**Kick-off: front right drive shaft**

Our customer's small front-wheel-drive car needs its long right-hand constant-velocity drive shaft. It carries torque from the differential to the steered wheel while the suspension works. We will make 200,000 a year.

**Fixed by the car**
- Gearbox: side gear with ANSI B92.1 24/48 spline, 23 teeth, chamfered at both ends. There is 10 mm of room behind its inner face. A 27 mm lip seal runs 35 mm outboard of that face.
- Hub: 40/80 spline, 39 teeth; 40 mm between shoulder and nut; M16 x 1.5 thread.
- At ride height, 774 mm from the gear's inner face to the hub's shoulder. The steering axis crosses 39 mm inboard of that shoulder.

**Targets**
- Torque 1,200 N m either way in first gear, full lock included. No break below 2,200 N m.
- Speed to 1,700 rpm, with the first bending resonance above 180 Hz, clear of the engine's firing pulses.
- Wheel end bends 40 degrees.
- Gearbox end: the suspension pushes the shaft up to 18 mm inward, at up to 12 degrees, and draws it up to 12 mm outward, at up to 20 degrees.
- Free play under 1 degree from end to end.
- At most 7 kg without grease.
- Room, with the shaft straight: 115 mm across at the wheel end, 95 mm at the gearbox end, 45 mm over the middle 300 mm.
- Ambient -40 to 100 °C, briefly 120 °C, with salt, water and stones. No regreasing in 200,000 km.
- It goes into the gearbox from outside, with no access within, and comes out again the same way. A garage must be able to renew the wheel end's seal.

We are a driveline maker with forging, casting, presswork, machining, gear cutting, heat treatment, grinding, welding, wire forming, painting, and rubber and injection moulding. Bearing, fastener and seal suppliers serve us.

**Design reasoning**

**Two ends with different jobs**

The wheel end bends 40 degrees and its centre must stay on the steering axis, so that joint is fixed. The gearbox end bends half as far but must also take up 30 mm of length. I treat them as two separate joints.

A Hooke's joint is the simple choice for the wheel, but at 40 degrees its output speed swings between cos 40° = 0.77 and 1/cos 40° = 1.31 of the input, twice a turn. The driver would feel that in the steering. I take a ball joint whose tracks steer the balls into the plane that halves the angle, which keeps both sides at one speed.

For the length change I could use a second fixed joint and a sliding spline. At 1,200 N m a spline of 11.75 mm pitch radius carries 102 kN on its flanks. With friction of 0.1 it resists sliding with 10 kN, which would jam the suspension under power. Rollers in straight tracks roll instead, so the inner joint is a tripod: three rollers on a spider, inside a housing with three tracks.

The wheel joint's centre is fixed 39 mm inboard of the hub's shoulder. I put the tripod's centre 112 mm outboard of the gear's inner face, which leaves 623 mm between centres.

**A shaft that must not hum**

A plain 27 mm bar would carry the torque. Pinned at 623 mm, its first bending frequency is (π/2L²)·√(E/ρ)·d/4 = 140 Hz, so it misses 180 Hz. A 35 mm bar just gets there, at 181 Hz, but in place of the tube I choose below it adds 1.3 kg and takes the whole shaft to about 7.5 kg.

A 38 mm tube with a 29 mm bore would give 248 Hz over the full length. The ends must be slimmer, for the boots and for the swing in each joint's mouth, and I estimate about 220 Hz with them. The tube is 328 mm long, of cold-drawn 23MnB4, left unhardened because its shear is low: 182 MPa at 1,200 N m where it is bored to 30 mm for the ends.

The two solid ends are 42CrMo4, upset, turned, splined and induction hardened before welding. Each has a soft, hollow cup with a spigot that centres it in the tube and backs the weld. Both ends have the same 40/80 spline with 37 teeth. The necks are 22.4 mm, just under the spline's root, so that the hob runs out. They are the slimmest part of the torque path: 1,200 N m over πd³/16 gives 544 MPa. The stub's waist, 22.8 mm, sees 515 MPa, and the stem's neck, 23.7 mm, 459 MPa.

**The tripod**

With rollers on a 20.5 mm pitch radius, each trunnion takes 1,200/(3 × 0.0205) = 19.5 kN. A ring of 32 needles of 2 mm on an 18.5 mm trunnion has a static rating of about 24 kN by my estimate. At a 16 mm radius the load would be 25 kN, so I stay at 20.5.

The rollers are slices of a 31 mm sphere. The track flanks have a 17 mm radius against the roller's 15.5, which keeps the contact clear of the roller's edges. The needles are shut in by a drawn cup and a wire clip on each trunnion.

Bending uses up travel. At 20 degrees one roller runs about 20.5·tan 20° = 7.5 mm ahead of the shaft's centre, so 12 mm outward needs 19.5 mm of track. Inward, 18 mm at 12 degrees needs 22.4 mm. The housing gives 21.1 mm outward and 25.5 mm inward. Its floor is the inner stop. The outer stop is six lugs staked from the soft rim once the tripod is in, which saves a separate retaining ring.

**The ball joint**

Six 17 mm balls sit on a 52.3 mm circle. Each takes 1,200/(6 × 0.02615) = 7.6 kN round the circle. Because it touches its track 40 degrees from the floor, the contact force is 7.6/sin 40° = 11.9 kN. The bell's track arcs are centred 2.85 mm toward the mouth and the race's as far the other way. Each pair forms a wedge, which leads the balls and their cage to half the angle.

The shaft's neck meets the chamfer of the bell's mouth at 46 degrees. A 27 mm shaft there would stop at about 41.5, too close to the steering's 40.

**Making 200,000 a year**

Housing and bell are 42CrMo4, forged hollow, turned, with milled tracks, then induction hardened. Their splines are cut, so each has a relief behind it for the tool. Spider, race and cage are 16MnCr5, case hardened and ground, because they need a hard skin over a tough core in thin sections. The spider is forged, the race cold forged as a ring, the cage turned from tube. Rollers are 100Cr6, turned from tube and through hardened.

The boots are chloroprene rubber, moulded on a core and stripped off it. A blown thermoplastic elastomer would stand stones better, but we have no blow moulding. I buy the balls, needles, ear clamps and the self-locking hub nut.

**Wire rings where no tool reaches**

Nobody can reach inside the gearbox, so a 1.6 mm wire ring near the stub's tip squeezes into its groove on the way in and springs out behind the gear's teeth. A similar ring holds the race on the shaft. The wall behind that one leans 28 degrees, so a sharp blow frees the joint and the outer boot slides off. Spider and race are a light press on their splines, which removes the lash there.

**Putting it together**

1. Weld both ends to the tube, straighten and paint.
2. Turn the race into the cage edgewise, then both into the bell. Tilt them and drop in the balls one by one.
3. Build rollers, needles, cups and clips onto the spider.
4. Slide the small clamps and both boots onto the shaft.
5. Fit the seat circlip and snap ring, grease the ball joint and press it on until it latches.
6. Press the spider on between its two circlips, slide the greased housing over it and stake the rim.
7. Seat and vent the boots, slip on the large clamps, close all four, fit the stub ring and run on the nut.

**Check against the brief**

- Gearbox and hub interfaces: met. The stub's tip stands 7 mm behind the gear's face, where there are 10. The 27 mm land runs from 27 to 41 mm outboard of that face, so the seal at 35 sits on it. Shoulder and nut are 40 mm apart, and 112 + 623 + 39 = 774 mm.
- 1,200 N m with the wheel near straight: to be tested. I estimate 3,790 MPa at the ball contacts.
- 1,200 N m at full lock: missed. Steering about triples the load on the worst ball, so I estimate that its contacts pass 4,200 MPa, the usual static limit for ball bearings, at about 550 N m. I expect the tracks to dent before anything breaks. Before release the ball joint must grow to ∛(1,200/550) = 1.3 times the size, because at a given torque its contact stress falls in step with its size. In the same proportions the boot would be 131 mm across, which breaks the 115 mm of room, the joint's centre would lie 39 × 1.3 = 51 mm from the hub's shoulder, where the car has 39, and the shaft would probably pass 7 kg, so I must first ask the customer for all three, or for an engine that holds the torque down as the wheel steers, at full lock to the 550 N m or so that a test must first confirm. The model still has the ball joint at its present, smaller size.
- No break below 2,200 N m: to be tested. I estimate 2,570 N m, at the shaft's necks.
- 1,700 rpm is 28 Hz, far below the resonance. Resonance above 180 Hz: to be tested, estimate 220 Hz.
- Wheel end 40 degrees: met, 46.
- Gearbox end: met at both ends of travel, with about 1.5 mm of track spare outward and 3 mm inward. The shaft clears the housing's mouth up to 23 degrees outward, and up to 15 at 20 mm inward.
- Free play: not shown yet. Tracks 0.15/20.5, needles 0.05/20.5 and balls 0.12/26.15 add up to about 0.82 degrees at nominal sizes, which leaves 0.18 for tolerances. The 0.03 mm off the teeth of stub and stem adds about 0.28 in gear and hub, which makes 1.1 and breaks the limit if those fits count. Before release I must ask the customer whether they do, add up the tolerances and cut the tracks' 0.15 mm to suit.
- Mass: met, 6.3 kg, plus 100 g of grease in each joint.
- Room: met. The outer boot is 101 mm across, the inner clamp's ear sweeps about 85 mm, the tube is 38 mm.
- Temperature, salt, water, stones, sealing and 200,000 km: to be tested. The tracks in bell and housing reach only about 56 HRC in 42CrMo4, against 60 in the race, so I expect wear there first. If it comes too early, both need a steel with more carbon, which hardens further.
- Gearbox fitting and removal: met in layout; the pull-out force is to be tested.
- Outer seal renewable: met in layout, since the squeezed snap ring passes the race's bore. How hard a blow the pressed race needs is to be tested, and if it is too hard for a garage, the press must be eased. The inner boot is harder to renew, because the staked lugs must be dressed back first.

design.py (build123d, millimetres) builds the pieces and their assembly, and ends with product, the parts list, where each made piece names the folder of its shop programs.

FILE: design.py
"""Front right constant-velocity drive shaft: a plunging tripod joint, a welded hollow shaft and a fixed six-ball joint."""
import math

from build123d import *


# Involute splines to ANSI B92.1, flat root, side fit: (diametral pitch, teeth)
GEARBOX_SPLINE = (24, 23)  # 24/48, goes into the differential's side gear
HUB_SPLINE = (40, 39)  # 40/80, goes into the wheel hub
SHAFT_SPLINE = (40, 37)  # 40/80
FLANK, ADDENDUM, DEDENDUM = 30, 0.5, 0.675  # the standard's pressure angle, and its depths in modules
TOOTH_PLAY = 0.03  # comes off the width of a tooth
HUB_GRIP = 0.01  # the gaps of spider and race are so much narrower than the shaft's teeth: a light press without lash

# Shaft: a tube, butt welded to two solid ends that have z = 0 on the weld
TUBE_D, TUBE_L, WELD_BEVEL = 38, 328, 0.5
TUBE_BORE, CUP_BORE, CUP_DEPTH = 29, 26, 14
SPIGOT_D, SPIGOT_L, SPIGOT_PLAY, SOCKET_L = 30, 5, 0.02, 6  # centres an end in the tube and backs the weld
SHANK_D, CUP_CONE = 27, 4
# From the weld to the end of the thick part, the small clamp, the neck, the spline and the joint's centre
INNER_END = dict(cup=27, seat=46.5, neck=68, spline=136, reach=151)
OUTER_END = dict(cup=34, seat=52, neck=102, spline=133, reach=144)
NECK_D, NECK_CONE, SPLINE_CHAMFER = 22.4, 4, 1.5
SHAFT_TIP = 15  # past the joint's centre
SEAT_GROOVE_R, SEAT_GROOVE_DEPTH = 3, 0.8  # takes a boot's bead

# Wire rings (wire, mean diameter, gap in degrees) and their grooves (diameter, width)
STUB_RING, STUB_GROOVE = (1.6, 23.4, 36), (19.8, 1.7)  # hanging in its groove, it still passes the seal's lip
SNAP_RING, SNAP_GROOVE = (1.6, 22.8, 32), (19.4, 1.7)  # latches behind the race's teeth
STUB_NOSE, SNAP_NOSE = 24.4, 23.6  # the teeth are lower ahead of these two grooves, so that the rings go on without a set
CIRCLIP, CIRCLIP_GROOVE = (1.6, 24.1, 20), (22.5, 1.7)  # lugless, so it clears the rollers however it lies
TRUNNION_CLIP, CLIP_GROOVE = (1.1, 18.4, 20), (17.3, 1.2)

# Tripod housing: z = 0 on its back face
HOUSING_D, HOUSING_L, HOUSING_EDGE, HOUSING_SEAT = 72, 81, 5, 72
STUB_L, STUB_RING_Z, STUB_SPLINE_END = 64, -58, -39
STUB_RELIEF = 9  # the hob runs out in a waist that is as thick as the spline's core
LAND_D, LAND_GROOVE = 27, (24.5, 3)  # the gearbox's 27 mm lip seal runs on the land
COLLAR_D, COLLAR_L = 28.5, 13
CUP_FLOOR, ROOF_D, CORE_D, TRACK_CORNER, LAND_CORNER, FLOOR_CORNER = 14, 65, 43, 7.4, 1, 0.8
TRACK_W, FLANK_R = 31.15, 17  # flanks flatter than the roller keep its contact clear of its edges
MOUTH_D, MOUTH_CONE = 53, 11  # lets the shaft swing, and ends short of the line that a roller bears on
LUG_X, LUG_Y, LUG_R, DENT_R = 23.5, 17.6, 3, 1.1  # the rim is staked in beside each track, and stops the rollers

# Tripod: heights along a trunnion are from the shaft's axis
PITCH_R, SPIDER_Z = 20.5, 55  # the spider's place in the housing at working length
BOSS_D, BOSS_W = 38, 22
SHOULDER, TRUNNION_D, TRUNNION_TIP, CLIP_Z = 14.3, 18.5, 29, 27.3
ROOT_RELIEF = (17.9, 2.2)  # rounds the trunnion's root under the needles' ends, and lets the wheel run out
NEEDLE_D, NEEDLE_L, NEEDLES = 2, 11.8, 32  # DIN 5402-3
ROLLER_D, ROLLER_W, ROLLER_BORE, ROLLER_CHAMFER = 31, 10.5, 22.55, 0.3
RETAINER_D, RETAINER_BORE, RETAINER_T, RETAINER_Z = 22.3, 18.7, 0.46, 26.2  # a cup that the roller slides over
RETAINER_H, RETAINER_LIP, RETAINER_BEND = 2.25, 0.55, 0.4  # its lip stops the roller
SWING = 23  # from 5 mm inside the working length outward; 20 degrees at 10 mm inside it, 15 at 20 mm

# Ball joint: z = 0 at its centre, the stem toward +z
BALL_D, BALL_CIRCLE, BALLS, BALL_PLAY = 17, 52.3, 6, 0.02
ARCH_R, CONTACT, TRACK_OFFSET = 8.9, 40, 2.85  # a track is a pointed arch, which a ball touches so many degrees from its floor
BELL_SPHERE, CAGE_OUTSIDE, CAGE_INSIDE, RACE_SPHERE = 58.8, 58.7, 49.2, 49.1
RACE_FRONT, RACE_BACK, SNAP_RING_Z = -8, 12, 10.6
LEAD_D, LEAD_ANGLE = 26, 30  # the race's chamfer picks up the hanging snap ring, and then seats on a circlip
RECESS_D, RECESS_Z, RELEASE = 25, 10.2, 28  # the wall behind the snap ring leans, so that a blow squeezes the ring in again
CAGE_W, CAGE_MOUTH, WINDOW_L, WINDOW_W, WINDOW_R = 29, 47.6, 22.7, 17.01, 5
BELL_MOUTH, BELL_THROAT, THROAT_CHAMFER = -14.2, 56.7, 2.5
RELIEF_D, RELIEF_R, FLOOR_D, BELL_FLOOR = 38, 35.2, 18, 34.6  # the tracks run out into a domed relief in the floor
BELL_D, BELL_SEAT, BELL_BARREL, BELL_BACK, HUB_FACE_D = 81, 6.5, 22, 39, 50
STEM_RELIEF = 9  # room for the spline cutter to run out
STEM_SPLINE_END, STEM_END = 73, 100
THREAD_D, THREAD_PITCH, THREAD_RELIEF = 16, 1.5, (13.7, 3)  # ISO M16 x 1.5
NUT_Z, NUT_FLANGE, NUT_AF, NUT_COLLAR, NUT_H = 79, 34.5, 24, 20, 17.5  # EN 1667
STEER = 46

# Boots: rows of (z, diameter, radius) from the small end, roots with a negative radius.
# The inner boot has z = 0 at the housing's mouth, the outer one at the ball joint's centre.
BOOT_WALL = 2
RIM_ROOT_D = 85  # the root beside the bell's mouth swings clear of its rim
INNER_FOLDS = [(-74, 31, -1.5), (-65, 62, 4.5), (-57, 44, -2), (-48, 70, 5.5), (-38, 52, -2.5), (-27, 76, 6),
               (-15, 62, -3), (-6.5, 79, 3.5), (-3.5, 78.5, -0.8), (0.5, 81, 4.5), (5, 77, -1)]
OUTER_FOLDS = [(-85, 31, -2), (-74, 60, 4), (-68, 46, -1.5), (-61, 78, 4.5), (-53.5, 58, -1.5), (-45, 94, 6),
               (-37, 72, -1.5), (-28, 100, 6.5), (-19.5, RIM_ROOT_D, -1.5), (-10, 101, 7), (0.5, 85, -2)]
INNER_LIP, OUTER_LIP, LIP_H = 3, 1.6, 0.8
INNER_BAND, OUTER_BAND, BAND_T, BAND_LAP = 7, 10, 0.8, 37
SQUEEZE = 0.2  # of a collar's wall under its clamp
EAR_TURN = 60

TRACK_R = math.hypot(BALL_CIRCLE / 2, TRACK_OFFSET)
CIRCLIP_Z = BOSS_W / 2 + CIRCLIP_GROOVE[1] / 2
LAND_GROOVE_Z = -COLLAR_L - LAND_GROOVE[1] / 2
ROOT_RELIEF_Z = SHOULDER + ROOT_RELIEF[1] / 2
THREAD_RELIEF_Z = STEM_SPLINE_END + THREAD_RELIEF[1] / 2
PLUNGE_IN = SPIDER_Z - CUP_FLOOR - ROLLER_D / 2
PLUNGE_OUT = HOUSING_L - SPIDER_Z - math.sqrt((ROLLER_D / 2 + LUG_R) ** 2 - (LUG_X - PITCH_R) ** 2 - LUG_Y ** 2)


def spline_d(spline, modules=0):
    """The diameter so many modules above the pitch circle."""
    pitch, teeth = spline
    return 25.4 / pitch * (teeth + 2 * modules)


def tip_d(spline):
    return spline_d(spline, ADDENDUM)


def root_d(spline):
    return spline_d(spline, -DEDENDUM)


def involute(degrees):
    return math.tan(math.radians(degrees)) - math.radians(degrees)


def half_tooth(spline, d, thinner=TOOTH_PLAY):
    """Half the angle, in radians, that a tooth spans at a diameter."""
    roll = math.degrees(math.acos(spline_d(spline) * math.cos(math.radians(FLANK)) / d))
    return math.pi / 2 / spline[1] - thinner / spline_d(spline) + involute(FLANK) - involute(roll)


def spline_flanks(spline, hub=False):
    """Three points on each involute flank, of a shaft or of the hub that it fits."""
    diameters = [spline_d(spline, k) for k in ((-ADDENDUM, 0, DEDENDUM) if hub else (-DEDENDUM, 0, ADDENDUM))]
    return [[Vector(d / 2, 0).rotate(Axis.Z, 360 * (k + 0.5) / spline[1] + side * math.degrees(half_tooth(spline, d, TOOTH_PLAY + hub * HUB_GRIP)))
             for d in diameters[::-side]] for k in range(spline[1]) for side in (-1, 1)]


def hub_section():
    flanks = spline_flanks(SHAFT_SPLINE, hub=True)
    return Face(Wire([edge for a, b in zip(flanks, flanks[1:] + flanks[:1])
                      for edge in (Edge.make_three_point_arc(*a), Edge.make_line(a[-1], b[0]))]))


def spline_gaps(spline, z0, z1):
    """What the hob takes away between z0 and z1."""
    depths = (-DEDENDUM, ADDENDUM, 2.5 * ADDENDUM)
    flank = [Vector(d / 2, 0).rotate(Axis.Z, math.degrees(half_tooth(spline, d)) - 180 / spline[1]) for d in (spline_d(spline, k) for k in depths)]
    with BuildPart() as gap:
        with BuildSketch(Plane.XY.offset(z0)):
            with BuildLine():
                ThreePointArc(flank)
                Polyline((flank[0].X, 0), flank[0])
                Polyline(flank[-1], (SHANK_D / 2 + 1, flank[-1].Y), (SHANK_D / 2 + 1, 0))
                mirror(about=Plane.XZ)
            make_face()
        extrude(amount=z1 - z0, dir=(0, 0, 1))
    return [Rot(0, 0, 360 * k / spline[1]) * gap.part for k in range(spline[1])]


def half_section(points):
    """A face to revolve about Z, from corners (radius, z) or (radius, z, corner radius)."""
    with BuildSketch(Plane.XZ) as section:
        with BuildLine():
            Polyline([p[:2] for p in points], close=True)
        make_face()
        for r, z, radius in (p for p in points if len(p) == 3):
            fillet(section.vertices().sort_by_distance((r, z))[0], radius)
    return section.sketch


def groove(size, z, open_d):
    """The half section of a groove (diameter, width) at z, open as far as another diameter."""
    diameter, width = size
    with BuildSketch(Plane.XZ) as section, Locations(((diameter + open_d) / 4, z)):
        Rectangle(abs(open_d - diameter) / 2, width)
    return section.sketch


def round_groove(size, z):
    """The half section of a groove (diameter, width) with a round floor."""
    diameter, width = size
    with BuildSketch(Plane.XZ) as section, Locations((diameter / 2 + width, z)):
        SlotOverall(2 * width, width)
    return section.sketch


def nose(diameter, groove_z, tip_z):
    """The half section of what comes off the teeth between a ring's groove and the tip."""
    return groove((diameter, abs(tip_z - groove_z)), (groove_z + tip_z) / 2, SHANK_D)


def seat_groove(seat_d, z):
    return round_groove((seat_d - 2 * SEAT_GROOVE_DEPTH, 2 * SEAT_GROOVE_R), z)


def housing_outline(stock=0):
    """From the stub's tip to the mouth; stock is left on the seal land for grinding."""
    tip, waist, land = tip_d(GEARBOX_SPLINE) / 2, root_d(GEARBOX_SPLINE) / 2 - 0.05, LAND_D / 2 + stock
    return [(0, -STUB_L), (tip - 2.5, -STUB_L), (tip, 3.5 - STUB_L), (tip, STUB_SPLINE_END - 2), (waist, STUB_SPLINE_END, 2),
            (waist, STUB_SPLINE_END + STUB_RELIEF / 2, 15), (land, STUB_SPLINE_END + STUB_RELIEF),
            (land, -COLLAR_L), (COLLAR_D / 2, -COLLAR_L), (COLLAR_D / 2, 0, 3),
            (HOUSING_D / 2, 0, HOUSING_EDGE), (HOUSING_D / 2, HOUSING_L - 1), (HOUSING_D / 2 - 1, HOUSING_L), (0, HOUSING_L)]


def housing_mouth():
    """The cone that lets the shaft swing, drawn on into the hollow."""
    r, z = CORE_D / 2 - (MOUTH_D - CORE_D) / 4, HOUSING_L - 1.5 * MOUTH_CONE
    return [(0, HOUSING_L), (MOUTH_D / 2, HOUSING_L), (r, z), (0, z)]


def lens(radius, x, shift):
    """What two circles share that are struck from (x, shift) and (x, -shift)."""
    with BuildSketch() as shared:
        for y, mode in ((shift, Mode.ADD), (-shift, Mode.INTERSECT)):
            with Locations((x, y)):
                Circle(radius, mode=mode)
    return shared.sketch


def tripod_tracks(inset=0):
    """The section of the housing's hollow, or a line that runs so far inside it."""
    core, roof = CORE_D / 2 - inset, ROOF_D / 2 - inset
    with BuildSketch() as tracks:
        Circle(core)
        with PolarLocations(0, 3):
            add(lens(FLANK_R - inset, PITCH_R, FLANK_R - TRACK_W / 2))
        Circle(roof, mode=Mode.INTERSECT)
        for r, corner in ((roof, TRACK_CORNER - inset), (core, LAND_CORNER + inset)):
            fillet(tracks.vertices().filter_by(lambda v: abs(v.Y) > 1 and abs(math.hypot(v.X, v.Y) - r) < 0.01), corner)
    return tracks.sketch


def make_housing(staked=True):
    with BuildPart() as housing:
        revolve(half_section(housing_outline()), Axis.Z)
        for cut in (half_section(housing_mouth()), seat_groove(HOUSING_D, HOUSING_SEAT), nose(STUB_NOSE, STUB_RING_Z, -STUB_L),
                    groove(STUB_GROOVE, STUB_RING_Z, LAND_D), round_groove(LAND_GROOVE, LAND_GROOVE_Z)):
            revolve(cut, Axis.Z, mode=Mode.SUBTRACT)
        with BuildPart(mode=Mode.SUBTRACT) as hollow:
            with BuildSketch(Plane.XY.offset(CUP_FLOOR)):
                add(tripod_tracks())
            extrude(amount=HOUSING_L)
            fillet(hollow.edges().group_by(Axis.Z)[0], FLOOR_CORNER)
        if staked:
            with PolarLocations(LUG_X, 3), Locations((0, LUG_Y, HOUSING_L), (0, -LUG_Y, HOUSING_L)):
                Sphere(LUG_R, arc_size2=0, align=(Align.CENTER, Align.CENTER, Align.MAX))
                Sphere(DENT_R, mode=Mode.SUBTRACT)
        add(spline_gaps(GEARBOX_SPLINE, -STUB_L, STUB_SPLINE_END), mode=Mode.SUBTRACT)
    return housing.part


def trunnion_outline(stock=0):
    r = TRUNNION_D / 2 + stock
    return [(0, TRUNNION_TIP), (r - 0.6, TRUNNION_TIP), (r, TRUNNION_TIP - 0.6), (r, ROOT_RELIEF_Z), (sum(ROOT_RELIEF) / 2, SHOULDER), (0, SHOULDER)]


def make_spider():
    with BuildPart() as trunnion:
        revolve(half_section(trunnion_outline()), Axis.Z)
        for cut in (groove(CLIP_GROOVE, CLIP_Z, RETAINER_D), round_groove(ROOT_RELIEF, ROOT_RELIEF_Z)):
            revolve(cut, Axis.Z, mode=Mode.SUBTRACT)
    with BuildPart() as spider:
        Sphere(BOSS_D / 2)
        with BuildSketch():
            RegularPolygon(SHOULDER, 3, major_radius=False, rotation=60)
        extrude(amount=BOSS_W / 2, both=True, mode=Mode.INTERSECT)
        with PolarLocations(0, 3):
            add(trunnion.part, rotation=(0, 90, 0))
        extrude(hub_section(), BOSS_W, both=True, mode=Mode.SUBTRACT)
    return spider.part


def make_roller():
    with BuildPart() as roller:
        Sphere(ROLLER_D / 2)
        Cylinder(ROLLER_D, ROLLER_W, mode=Mode.INTERSECT)
        Hole(ROLLER_BORE / 2)
        chamfer(roller.faces().filter_by(Plane.XY).edges(), ROLLER_CHAMFER)
    return roller.part


def make_needle():
    with BuildPart() as needle:
        Cylinder(NEEDLE_D / 2, NEEDLE_L)
    return needle.part


def retainer_faces():
    """The outside and the inside of the cup, each from its bore to its lip."""
    r, t, bend, h, lip = RETAINER_D / 2, RETAINER_T, RETAINER_BEND, RETAINER_H, RETAINER_LIP
    return ([(RETAINER_BORE / 2, 0), (r, 0, bend + t), (r, h, bend), (r + lip, h)],
            [(RETAINER_BORE / 2, t), (r - t, t, bend), (r - t, h + t, bend + t), (r + lip, h + t)])


def make_retainer():
    outside, inside = retainer_faces()
    with BuildPart() as retainer:
        revolve(half_section(outside + inside[::-1]), Axis.Z)
    return retainer.part


def wire_ring(wire, diameter, gap):
    with BuildPart() as ring:
        with BuildSketch(Plane.XZ), Locations((diameter / 2, 0)):
            Circle(wire / 2)
        revolve(axis=Axis.Z, revolution_arc=360 - gap)
    return ring.part


def make_snap_ring():
    return wire_ring(*SNAP_RING)


def make_stub_ring():
    return wire_ring(*STUB_RING)


def make_trunnion_clip():
    return wire_ring(*TRUNNION_CLIP)


def make_circlip():
    return wire_ring(*CIRCLIP)


def tube_socket():
    """The bored seat for a spigot, from the tube's face inward."""
    r, face = SPIGOT_D / 2, TUBE_L / 2
    return [(r + WELD_BEVEL, face), (r, face - WELD_BEVEL), (r, face - SOCKET_L), (TUBE_BORE / 2 - 0.5, face - SOCKET_L - 2)]


def make_tube():
    with BuildPart() as tube:
        Cylinder(TUBE_D / 2, TUBE_L)
        Hole(TUBE_BORE / 2)
        socket = revolve(half_section([(0, TUBE_L / 2), *tube_socket()]), Axis.Z, mode=Mode.PRIVATE)
        add([socket, Rot(180, 0, 0) * socket], mode=Mode.SUBTRACT)
    return tube.part


def end_outline(cup, seat, neck, spline, reach):
    """A shaft end from its tip to the start of the thick part."""
    tip, end = tip_d(SHAFT_SPLINE) / 2, reach + SHAFT_TIP
    return [(0, end), (tip - SPLINE_CHAMFER, end), (tip, end - SPLINE_CHAMFER), (tip, spline),
            (NECK_D / 2, spline - NECK_CONE, 10), (NECK_D / 2, neck + NECK_CONE, 10),
            (SHANK_D / 2, neck), (SHANK_D / 2, cup + CUP_CONE, 2), (TUBE_D / 2, cup, 1.5)]


def spigot_outline():
    """From the thick part over the weld face to the spigot's end."""
    r = (SPIGOT_D - SPIGOT_PLAY) / 2
    return [(TUBE_D / 2, WELD_BEVEL), (TUBE_D / 2 - WELD_BEVEL, 0), (r, 0, 0.5), (r, 1 - SPIGOT_L), (r - 0.5, -SPIGOT_L)]


CUP_OUTLINE = [(CUP_BORE / 2, -SPIGOT_L), (CUP_BORE / 2, CUP_DEPTH, 4), (0, CUP_DEPTH + 3)]


def shaft_end(sizes, grooves):
    """Grooves are (size, z from the joint's centre)."""
    with BuildPart() as end:
        revolve(half_section(end_outline(**sizes) + spigot_outline() + CUP_OUTLINE), Axis.Z)
        for cut in (seat_groove(SHANK_D, sizes["seat"]), *(groove(size, sizes["reach"] + z, SHANK_D) for size, z in grooves)):
            revolve(cut, Axis.Z, mode=Mode.SUBTRACT)
        add(spline_gaps(SHAFT_SPLINE, sizes["spline"] - NECK_CONE, sizes["reach"] + SHAFT_TIP), mode=Mode.SUBTRACT)
    return end.part


INNER_GROOVES = [(CIRCLIP_GROOVE, CIRCLIP_Z), (CIRCLIP_GROOVE, -CIRCLIP_Z)]
OUTER_GROOVES = [(SNAP_GROOVE, SNAP_RING_Z), (CIRCLIP_GROOVE, RACE_FRONT)]


def make_inner_end():
    return shaft_end(INNER_END, INNER_GROOVES)


def make_outer_end():
    with BuildPart() as end:
        add(shaft_end(OUTER_END, OUTER_GROOVES))
        revolve(nose(SNAP_NOSE, OUTER_END["reach"] + SNAP_RING_Z, OUTER_END["reach"] + SHAFT_TIP), Axis.Z, mode=Mode.SUBTRACT)
    return end.part


def arch_centres(side):
    """Where the two flanks of a track are struck from: (radius of their path, shift to either side). Side is +1 in the bell, -1 in the race."""
    shift = Vector(ARCH_R - BALL_D / 2 - BALL_PLAY, 0).rotate(Axis.Z, CONTACT)
    return TRACK_R - side * shift.X, shift.Y


def ball_track(side, start, end):
    """A track on its offset arc, between two angles from its crest toward +z."""
    with BuildPart() as track:
        revolve(lens(ARCH_R, *arch_centres(side)), Axis.Y, end - start)
    return Location((0, 0, -side * TRACK_OFFSET), (0, -end, 0)) * track.part


PILOT_R = spline_d(SHAFT_SPLINE, -ADDENDUM) / 2 - 0.1  # the bore that the spline broach follows


def race_bore():
    """From the front face to the back: the chamfer, the bore, and the recess for the snap ring."""
    lead, recess = LEAD_D / 2, RECESS_D / 2
    return [(lead, RACE_FRONT), (PILOT_R, RACE_FRONT + (lead - PILOT_R) / math.tan(math.radians(LEAD_ANGLE))),
            (PILOT_R, RECESS_Z - (recess - PILOT_R) * math.tan(math.radians(RELEASE))), (recess, RECESS_Z), (recess, RACE_BACK)]


def make_race():
    with BuildPart() as race:
        Sphere(RACE_SPHERE / 2)
        with Locations((0, 0, (RACE_FRONT + RACE_BACK) / 2)):
            Cylinder(RACE_SPHERE, RACE_BACK - RACE_FRONT, mode=Mode.INTERSECT)
        with PolarLocations(0, BALLS):
            add(ball_track(-1, -45, 45), mode=Mode.SUBTRACT)
        revolve(half_section([(0, RACE_FRONT), *race_bore(), (0, RACE_BACK)]), Axis.Z, mode=Mode.SUBTRACT)
        extrude(hub_section(), RACE_SPHERE, both=True, mode=Mode.SUBTRACT)
    return race.part


def make_cage():
    with BuildPart() as cage:
        Sphere(CAGE_OUTSIDE / 2)
        Cylinder(CAGE_OUTSIDE, CAGE_W, mode=Mode.INTERSECT)
        Sphere(CAGE_INSIDE / 2, mode=Mode.SUBTRACT)
        with BuildSketch():  # the wider mouth lets the race in edgewise
            Circle(CAGE_MOUTH / 2)
        extrude(amount=-CAGE_W, mode=Mode.SUBTRACT)
        for k in range(BALLS // 2):
            with BuildSketch(Plane.YZ.rotated((0, 0, k * 360 / BALLS))):
                RectangleRounded(WINDOW_L, WINDOW_W, WINDOW_R)
            extrude(amount=CAGE_OUTSIDE, both=True, mode=Mode.SUBTRACT)
    return cage.part


def make_ball():
    with BuildPart() as ball:
        Sphere(BALL_D / 2)
    return ball.part

def bell_outline():
    """From the stem's tip to the mouth."""
    tip, neck, thread = tip_d(HUB_SPLINE) / 2, root_d(HUB_SPLINE) / 2 - 0.1, THREAD_D / 2
    start = BELL_BACK + STEM_RELIEF
    return [(0, STEM_END), (thread - 1.2, STEM_END), (thread, STEM_END - 1.2), (thread, STEM_SPLINE_END), (tip - 2, STEM_SPLINE_END),
            (tip, STEM_SPLINE_END - 2), (tip, start + 1.5), (neck, start, 1), (neck, BELL_BACK, 2.5), (HUB_FACE_D / 2, BELL_BACK),
            (BELL_D / 2, BELL_BARREL, 12), (BELL_D / 2, BELL_MOUTH + 1), (BELL_D / 2 - 1, BELL_MOUTH), (0, BELL_MOUTH)]

def bell_throat():
    """The chamfer that the shaft meets at full angle, the throat, and the drilled recess in the floor."""
    throat, recess = BELL_THROAT / 2, FLOOR_D / 2
    return [(0, BELL_MOUTH), (throat + THROAT_CHAMFER, BELL_MOUTH), (throat, BELL_MOUTH + THROAT_CHAMFER), (throat, 0), (recess, 0),
            (recess, BELL_FLOOR - recess * math.tan(math.radians(20))), (0, BELL_FLOOR)]


def make_bell():
    with BuildPart() as bell:
        revolve(half_section(bell_outline()), Axis.Z)
        Sphere(BELL_SPHERE / 2, mode=Mode.SUBTRACT)
        for cut in (half_section(bell_throat()), seat_groove(BELL_D, BELL_SEAT), round_groove(THREAD_RELIEF, THREAD_RELIEF_Z)):
            revolve(cut, Axis.Z, mode=Mode.SUBTRACT)
        with BuildPart(mode=Mode.SUBTRACT):
            with Locations((0, 0, -TRACK_OFFSET)):
                Sphere(RELIEF_R)
            Cylinder(RELIEF_D / 2, RELIEF_R, align=(Align.CENTER, Align.CENTER, Align.MIN), mode=Mode.INTERSECT)
        with PolarLocations(0, BALLS):
            add(ball_track(1, -45, 62), mode=Mode.SUBTRACT)
        add(spline_gaps(HUB_SPLINE, BELL_BACK + STEM_RELIEF, STEM_SPLINE_END), mode=Mode.SUBTRACT)
    return bell.part


def make_hub_nut():
    with BuildPart() as nut:
        with BuildSketch():
            RegularPolygon(NUT_AF / 2, 6, major_radius=False)
        extrude(amount=NUT_H)
        revolve(half_section([(0, 0), (NUT_AF, 0), (NUT_AF, 6), (NUT_COLLAR / 2, NUT_H - 5), (NUT_COLLAR / 2, NUT_H, 1.2), (0, NUT_H)]),
                Axis.Z, mode=Mode.INTERSECT)
        revolve(half_section([(0, 0), (NUT_FLANGE / 2, 0), (NUT_FLANGE / 2, 3, 0.8), (NUT_COLLAR / 2, 6), (0, 6)]), Axis.Z)
        Hole(THREAD_D / 2)
    return nut.part


def bellows(folds, wall):
    """The half section of a boot's folds: arcs of even wall, joined by their common tangents."""
    centres = [Vector(d / 2 - radius, z) for z, d, radius in folds]
    normals = [(b - a).normalized().rotate(Axis.Z, -math.degrees(math.acos((fa[2] - fb[2]) / (b - a).length)))
               for a, b, fa, fb in zip(centres, centres[1:], folds, folds[1:])]
    normals = [Vector(1, 0), *normals, Vector(1, 0)]
    with BuildSketch(Plane.XZ) as section:
        with BuildLine():
            ends = []
            for depth in (0, wall):
                arcs = [ThreePointArc([c + n * (fold[2] - depth) for n in (n0, (n0 + n1).normalized(), n1)])
                        for c, fold, n0, n1 in zip(centres, folds, normals, normals[1:])]
                for a, b in zip(arcs, arcs[1:]):
                    Line(a @ 1, b @ 0)
                ends.append((arcs[0] @ 0, arcs[-1] @ 1))
            for outside, inside in zip(*ends):
                Line(outside, inside)
        make_face()
    return section.sketch


def boot(folds, band, lip, small_seat, large_seat):
    """Seats are (diameter, z of the clamp). Each collar has a bead under its clamp and a lip behind it."""
    with BuildPart() as body:
        revolve(bellows(folds, BOOT_WALL), Axis.Z)
        for (start, outside, _), (bore, z), way in ((folds[0], small_seat, -1), (folds[-1], large_seat, 1)):
            edge = z + way * (band / 2 + 0.2)
            revolve(half_section([(bore / 2, start), (outside / 2, start), (outside / 2, edge), (outside / 2 + LIP_H, edge, 0.4),
                                  (outside / 2 + LIP_H, edge + way * lip, 0.8), (bore / 2, edge + way * lip)]), Axis.Z)
            revolve(seat_groove(bore, z) & groove((bore, band), z, 0), Axis.Z)
    return body.part


def make_inner_boot():
    small_seat = INNER_END["seat"] - INNER_END["reach"] + HOUSING_L - SPIDER_Z
    return boot(INNER_FOLDS, INNER_BAND, INNER_LIP, (SHANK_D, small_seat), (HOUSING_D, HOUSING_L - HOUSING_SEAT))


def make_outer_boot():
    return boot(OUTER_FOLDS, OUTER_BAND, OUTER_LIP, (SHANK_D, OUTER_END["seat"] - OUTER_END["reach"]), (BELL_D, BELL_SEAT))


def make_clamp(collar_d, seat_d, band):
    """A stepless ear clamp as pinched shut, its outer end lapped over the band."""
    bore = (collar_d - SQUEEZE * (collar_d - seat_d)) / 2
    with BuildPart() as clamp:
        with BuildSketch():
            with Locations((bore + 2, 0)):
                RectangleRounded(4.5, 9, 1.5)
                RectangleRounded(4.5 - 2 * BAND_T, 9 - 2 * BAND_T, 0.7, mode=Mode.SUBTRACT)
            Circle(bore + BAND_T)
            Circle(bore, mode=Mode.SUBTRACT)
        extrude(amount=band / 2, both=True)
        revolve(groove((2 * bore + BAND_T, band), 0, 2 * bore + 3.5 * BAND_T), -Axis.Z, math.degrees(BAND_LAP / bore))
    return clamp.part


AXIS_Z = max(d for _, d, _ in OUTER_FOLDS) / 2
SPIDER_X, BALL_X = -TUBE_L / 2 - INNER_END["reach"], TUBE_L / 2 + OUTER_END["reach"]
HOUSING_X = SPIDER_X - SPIDER_Z


def at(x, turn=0):
    """A place on the shaft's axis: the piece's z points along +x, and its x points down until it is turned."""
    return Location((x, 0, AXIS_Z), (0, 90, 0)) * Rot(0, 0, turn)


def direction(place, local):
    return list((place * Pos(local)).position - place.position)


def edgewise(place, rotation):
    """A rotation in the coordinates of a place, as one turn about an axis through it."""
    q = rotation.wrapped.Transformation().GetRotation()
    axis = Vector(q.X(), q.Y(), q.Z())
    return {"at": list(place.position), "axis": direction(place, axis.normalized()), "angle": math.degrees(2 * math.atan2(axis.length, q.W()))}


def copies(name, count, first=1):
    return [f"{name}-{k}" for k in range(first, first + count)]


if __name__ == "__main__":
    roller, needle, retainer, clip = make_roller(), make_needle(), make_retainer(), make_trunnion_clip()
    circlip, ball = make_circlip(), make_ball()
    flip = Rot(180, 0, 0)
    trunnions = [at(SPIDER_X, 120 * k) * Rot(0, 90, 0) for k in range(3)]
    needle_ring = [Pos(0, 0, (SHOULDER + RETAINER_Z) / 2) * p for p in PolarLocations((TRUNNION_D + ROLLER_BORE) / 4, NEEDLES)]
    centre = at(BALL_X, 90)  # balls 1 and 4 lie in the plane of steering
    tracks = [centre * Rot(0, 0, 360 / BALLS * k) for k in range(BALLS)]
    balls = [track * Pos(BALL_CIRCLE / 2, 0, 0) for track in tracks]
    assembly = Compound(children=[
        at(HOUSING_X) * make_housing(),  # Tripod housing-1
        at(HOUSING_X + STUB_RING_Z, EAR_TURN) * make_stub_ring(),  # Stub ring-1
        at(SPIDER_X) * make_spider(),  # Spider-1
        *[t * Pos(0, 0, PITCH_R) * roller for t in trunnions],  # Roller
        *[t * p * needle for t in trunnions for p in needle_ring],  # Needle
        *[t * Pos(0, 0, RETAINER_Z) * retainer for t in trunnions],  # Needle retainer
        *[t * Pos(0, 0, CLIP_Z) * Rot(0, 0, 90) * clip for t in trunnions],  # Trunnion clip
        *[at(SPIDER_X + z) * circlip for z in (CIRCLIP_Z, -CIRCLIP_Z)],  # Circlip
        at(-TUBE_L / 2) * flip * make_inner_end(),  # Inner shaft end-1
        at(0) * make_tube(),  # Tube-1
        centre * Pos(0, 0, -OUTER_END["reach"]) * make_outer_end(),  # Outer shaft end-1
        centre * Pos(0, 0, RACE_FRONT) * circlip,  # Circlip-3
        centre * Pos(0, 0, SNAP_RING_Z) * make_snap_ring(),  # Snap ring-1
        centre * make_race(),  # Inner race-1
        centre * make_cage(),  # Cage-1
        *[place * ball for place in balls],  # Ball
        centre * make_bell(),  # Bell-1
        centre * Pos(0, 0, NUT_Z) * make_hub_nut(),  # Hub nut-1
        at(HOUSING_X + HOUSING_L) * flip * make_inner_boot(),  # Inner boot-1
        at(BALL_X) * make_outer_boot(),  # Outer boot-1
        at(HOUSING_X + HOUSING_SEAT, EAR_TURN) * make_clamp(INNER_FOLDS[-1][1], HOUSING_D, INNER_BAND),  # Large inner clamp-1
        at(-TUBE_L / 2 - INNER_END["seat"], EAR_TURN) * flip * make_clamp(INNER_FOLDS[0][1], SHANK_D, INNER_BAND),  # Small inner clamp-1
        at(TUBE_L / 2 + OUTER_END["seat"], EAR_TURN) * make_clamp(OUTER_FOLDS[0][1], SHANK_D, OUTER_BAND),  # Small outer clamp-1
        at(BALL_X + BELL_SEAT, EAR_TURN) * make_clamp(OUTER_FOLDS[-1][1], BELL_D, OUTER_BAND),  # Large outer clamp-1
    ])

    left, right, up = [-1, 0, 0], [1, 0, 0], [0, 0, 1]
    bought_clamp = lambda fold, band: {"bought": f"stepless ear clamp, {round(2 * fold[1] + 4 * LIP_H) / 2} open, band {band} x {BAND_T}",
                                       "material": "stainless steel 304", "finish": "stainless steel"}
    product = {
        "name": "Front right CV drive shaft",
        "yearly": 200000,
        "part_of": "car",
        "stands": False,
        "mounted": ["Tripod housing-1"],  # it turns in the gearbox, and the hub carries the bell
        # Each joint also gets 100 g of grease
        "pieces": {
            "Tripod housing": {"folder": "housing", "material": "alloy steel 42CrMo4", "finish": "#3f454a paint", "set": True},
            "Spider": {"folder": "spider", "material": "case-hardening steel 16MnCr5", "finish": "steel"},
            "Roller": {"folder": "roller", "material": "bearing steel 100Cr6", "finish": "steel"},
            "Needle": {"bought": "needle roller DIN 5402-3, 2 x 11.8, hardened", "material": "bearing steel 100Cr6", "finish": "steel"},
            "Needle retainer": {"folder": "retainer", "material": "steel DC01", "finish": "steel"},
            "Trunnion clip": {"folder": "trunnion_clip", "material": "spring steel", "finish": "blackened steel", "flexible": True},
            "Snap ring": {"folder": "snap_ring", "material": "spring steel", "finish": "blackened steel", "flexible": True},
            "Stub ring": {"folder": "stub_ring", "material": "spring steel", "finish": "blackened steel", "flexible": True},
            "Circlip": {"folder": "circlip", "material": "spring steel", "finish": "blackened steel", "flexible": True},
            "Inner shaft end": {"folder": "inner_end", "material": "alloy steel 42CrMo4", "finish": "#2f343c paint"},
            "Outer shaft end": {"folder": "outer_end", "material": "alloy steel 42CrMo4", "finish": "#2f343c paint"},
            "Tube": {"folder": "tube", "material": "bolt steel 23MnB4", "finish": "#2f343c paint"},
            "Inner race": {"folder": "race", "material": "case-hardening steel 16MnCr5", "finish": "steel"},
            "Cage": {"folder": "cage", "material": "case-hardening steel 16MnCr5", "finish": "steel"},
            "Ball": {"bought": f"BALL {BALL_D}"},
            "Bell": {"folder": "bell", "material": "alloy steel 42CrMo4", "finish": "steel"},
            "Hub nut": {"bought": "all-metal self-locking flange nut EN 1667, M16 x 1.5, class 10", "material": "steel", "finish": "zinc steel",
                        "threads": [{"male": False, "d": THREAD_D, "pitch": THREAD_PITCH, "from": [0, 0, 0], "to": [0, 0, NUT_H]}]},
            "Inner boot": {"folder": "inner_boot", "material": "rubber CR", "finish": "black rubber"},
            "Outer boot": {"folder": "outer_boot", "material": "rubber CR", "finish": "black plastic"},
            "Large inner clamp": bought_clamp(INNER_FOLDS[-1], INNER_BAND),
            "Small inner clamp": bought_clamp(INNER_FOLDS[0], INNER_BAND),
            "Small outer clamp": bought_clamp(OUTER_FOLDS[0], OUTER_BAND),
            "Large outer clamp": bought_clamp(OUTER_FOLDS[-1], OUTER_BAND)},
        "bodies": {  # the needles roll round their trunnions, but are listed with the shaft
            "housing": ["Tripod housing-1", "Stub ring-1", "Inner boot-1", "Large inner clamp-1"],
            "shaft": ["Tube-1", "Inner shaft end-1", "Outer shaft end-1", "Spider-1", *copies("Needle", 3 * NEEDLES),
                      *copies("Needle retainer", 3), *copies("Trunnion clip", 3), *copies("Circlip", 3), "Snap ring-1", "Inner race-1",
                      "Small inner clamp-1", "Small outer clamp-1"],
            **{f"roller {k}": [name] for k, name in enumerate(copies("Roller", 3), 1)},
            "cage": ["Cage-1"],
            **{f"ball {k}": [name] for k, name in enumerate(copies("Ball", BALLS), 1)},
            "bell": ["Bell-1", "Hub nut-1", "Outer boot-1", "Large outer clamp-1"]},
        "joins": [
            ["Inner shaft end-1", "Tube-1", "weld"], ["Outer shaft end-1", "Tube-1", "weld"],  # laser butt welds through the whole wall
            ["Spider-1", "Inner shaft end-1", "press"], ["Inner race-1", "Outer shaft end-1", "press"],
            ["Stub ring-1", "Tripod housing-1", "snap"], ["Snap ring-1", "Outer shaft end-1", "snap"],
            ["Large inner clamp-1", "Inner boot-1", "clamp"], ["Small inner clamp-1", "Inner boot-1", "clamp"],
            ["Large outer clamp-1", "Outer boot-1", "clamp"], ["Small outer clamp-1", "Outer boot-1", "clamp"]],
        "joints": [
            # Both joints bend in any plane while they turn, and suspension and steering set them. One plane of each is listed
            # Every roller both turns and shifts on its needles. In this plane roller 1 shifts, and the shaft swings on the other two
            {"name": "tripod", "type": "turn-slide", "on": "housing", "moves": "shaft", "at": [SPIDER_X, 0, AXIS_Z + PITCH_R / 2],
             "axis": right, "about": [0, 1, 0], "range": {"slide": [-PLUNGE_IN, PLUNGE_OUT], "turn": [-SWING, SWING]}, "holds_by": "load"},
            {"name": "roller 1", "type": "slide", "on": "shaft", "moves": "roller 1", "at": [SPIDER_X, 0, AXIS_Z - PITCH_R], "axis": [0, 0, -1],
             "range": [SHOULDER + ROLLER_W / 2 - PITCH_R, RETAINER_Z + RETAINER_H - ROLLER_W / 2 - PITCH_R]},
            *[{"name": f"roller {k + 1}", "type": "hinge", "on": "shaft", "moves": f"roller {k + 1}",
               "at": list((trunnions[k] * Pos(0, 0, PITCH_R)).position), "axis": direction(trunnions[k], up)} for k in (1, 2)],
            # The range ends where the turning shaft meets the lands of the bell's mouth
            {"name": "steer", "type": "hinge", "on": "shaft", "moves": "bell", "at": list(centre.position), "axis": up,
             "range": [-STEER, STEER], "holds_by": "load"},
            {"name": "cage", "type": "hinge", "on": "shaft", "moves": "cage", "at": list(centre.position), "axis": up, "range": [-25, 25]},
            *[{"name": f"ball {k}", "type": "hinge", "on": "shaft", "moves": f"ball {k}", "at": [BALL_X + TRACK_OFFSET, 0, AXIS_Z],
               "axis": direction(track, (0, 1, 0)), "range": [-26, 26]} for k, track in enumerate(tracks, 1)]],
        # Each ball runs on its arc in the race. Ball 1 also keeps its distance from the centre of its arc in the bell,
        # and so leads the cage to half the angle. The other balls do the same, but are listed as led by their windows
        "loops": [
            {"between": ["ball 1", "bell"], "type": "slot", "at": [BALL_X - TRACK_OFFSET, 0, AXIS_Z],
             "axis": direction(centre, (BALL_CIRCLE / 2, 0, TRACK_OFFSET)), "along": direction(centre, (-TRACK_OFFSET, 0, BALL_CIRCLE / 2))},
            *[{"between": ["cage", f"ball {k + 1}"], "type": "slot", "at": list(balls[k].position), "axis": up, "along": [0, 1, 0]} for k in (0, 3)]],
        "couples": [{"follows": f"ball {k}", "drive": "cage", "ratio": ratio, "between": [f"Ball-{k}", "Cage-1"]}
                    for k, ratio in ((2, 0.518), (3, -0.518), (5, -0.518), (6, 0.518))],
        "followers": [{"joint": "roller 1", "between": ["Roller-1", "Tripod housing-1"], "pushed": True}],
        "slings": [["Inner boot-1", "housing", "shaft"], ["Outer boot-1", "bell", "shaft"]],  # bellows, each clamped to two bodies
        "stops": [
            {"joint": "tripod.slide", "at": -PLUNGE_IN, "between": ["Roller-1", "Tripod housing-1"]},
            {"joint": "tripod.slide", "at": PLUNGE_OUT, "between": ["Roller-1", "Tripod housing-1"]},
            *[{"joint": "steer", "at": angle, "between": ["Bell-1", "Outer shaft end-1"]} for angle in (-STEER, STEER)]],
        "spins": {"axis": right, "at": [0, 0, AXIS_Z]},  # driven by the gearbox, bent as well as straight
        # The boots are held back until their joints are on, and the clamps go on open and are pinched last
        "order": [
            {"group": "caged race", "steps": [
                {"put": ["Cage-1"]},
                {"put": ["Inner race-1"], "turn": edgewise(centre, Rot(90, 0, 0)), "from": left, "travel": 50}]},
            {"group": "ball joint", "steps": [
                {"put": ["Bell-1"]},
                {"put": ["@caged race"], "turn": edgewise(centre, Rot(0, 0, 180 / BALLS) * Rot(90, 0, 0)), "from": left, "travel": 50},
                # Each ball is dropped into its window with the cage tilted 37 degrees and the race 74
                {"put": copies("Ball", BALLS), "from": left, "travel": 30}]},
            {"group": "tripod", "steps": [
                {"put": ["Spider-1"]},
                *[{"put": [name], "from": direction(trunnion, up), "travel": 20} for k, trunnion in enumerate(trunnions)
                  for name in (f"Roller-{k + 1}", *copies("Needle", NEEDLES, k * NEEDLES + 1), f"Needle retainer-{k + 1}")],
                {"put": copies("Trunnion clip", 3), "in_place": "opened"}]},
            {"put": ["Tube-1"]},
            {"put": ["Inner shaft end-1"], "from": left, "travel": 10},
            {"put": ["Outer shaft end-1"], "from": right, "travel": 10},
            {"put": ["Small inner clamp-1"], "from": left, "travel": 140},
            {"put": ["Inner boot-1"], "from": left, "travel": 140},
            {"put": ["Small outer clamp-1"], "from": right, "travel": 120},
            {"put": ["Outer boot-1"], "from": right, "travel": 120},
            {"put": ["Circlip-3", "Snap ring-1"], "in_place": "opened"},
            {"put": ["@ball joint"], "from": right, "travel": 40},
            {"put": ["Large outer clamp-1"], "from": right, "travel": 110},
            {"put": ["Circlip-1"], "in_place": "opened"},
            {"put": ["@tripod"], "from": left, "travel": 35},
            {"put": ["Circlip-2"], "in_place": "opened"},
            {"put": ["Tripod housing-1"], "from": left, "travel": 60},  # its soft rim is then staked
            {"put": ["Large inner clamp-1"], "from": left, "travel": 150},
            {"put": ["Stub ring-1"], "in_place": "opened"},
            {"put": ["Hub nut-1"], "from": right, "travel": 25}],
        "show": [
            {"move": {"spin": 360}, "seconds": 1.5, "steady": True},
            {"move": {"steer": 40}, "seconds": 1},
            {"move": {"steer": -40}, "seconds": 1.2},
            {"move": {"steer": 0, "tripod.turn": -12, "tripod.slide": 10}, "seconds": 1},
            {"move": {"tripod.turn": 0, "tripod.slide": -18}, "seconds": 0.8},
            {"move": {"tripod.slide": 0}, "seconds": 0.5}],
        "spec": {
            "size": [842, 101, 101], "grams": 6260, "mates": [["Bell-1", "M16x1.5"]],
            "loads": [{"joint": "spin", "newton_metres": 1200}]}}
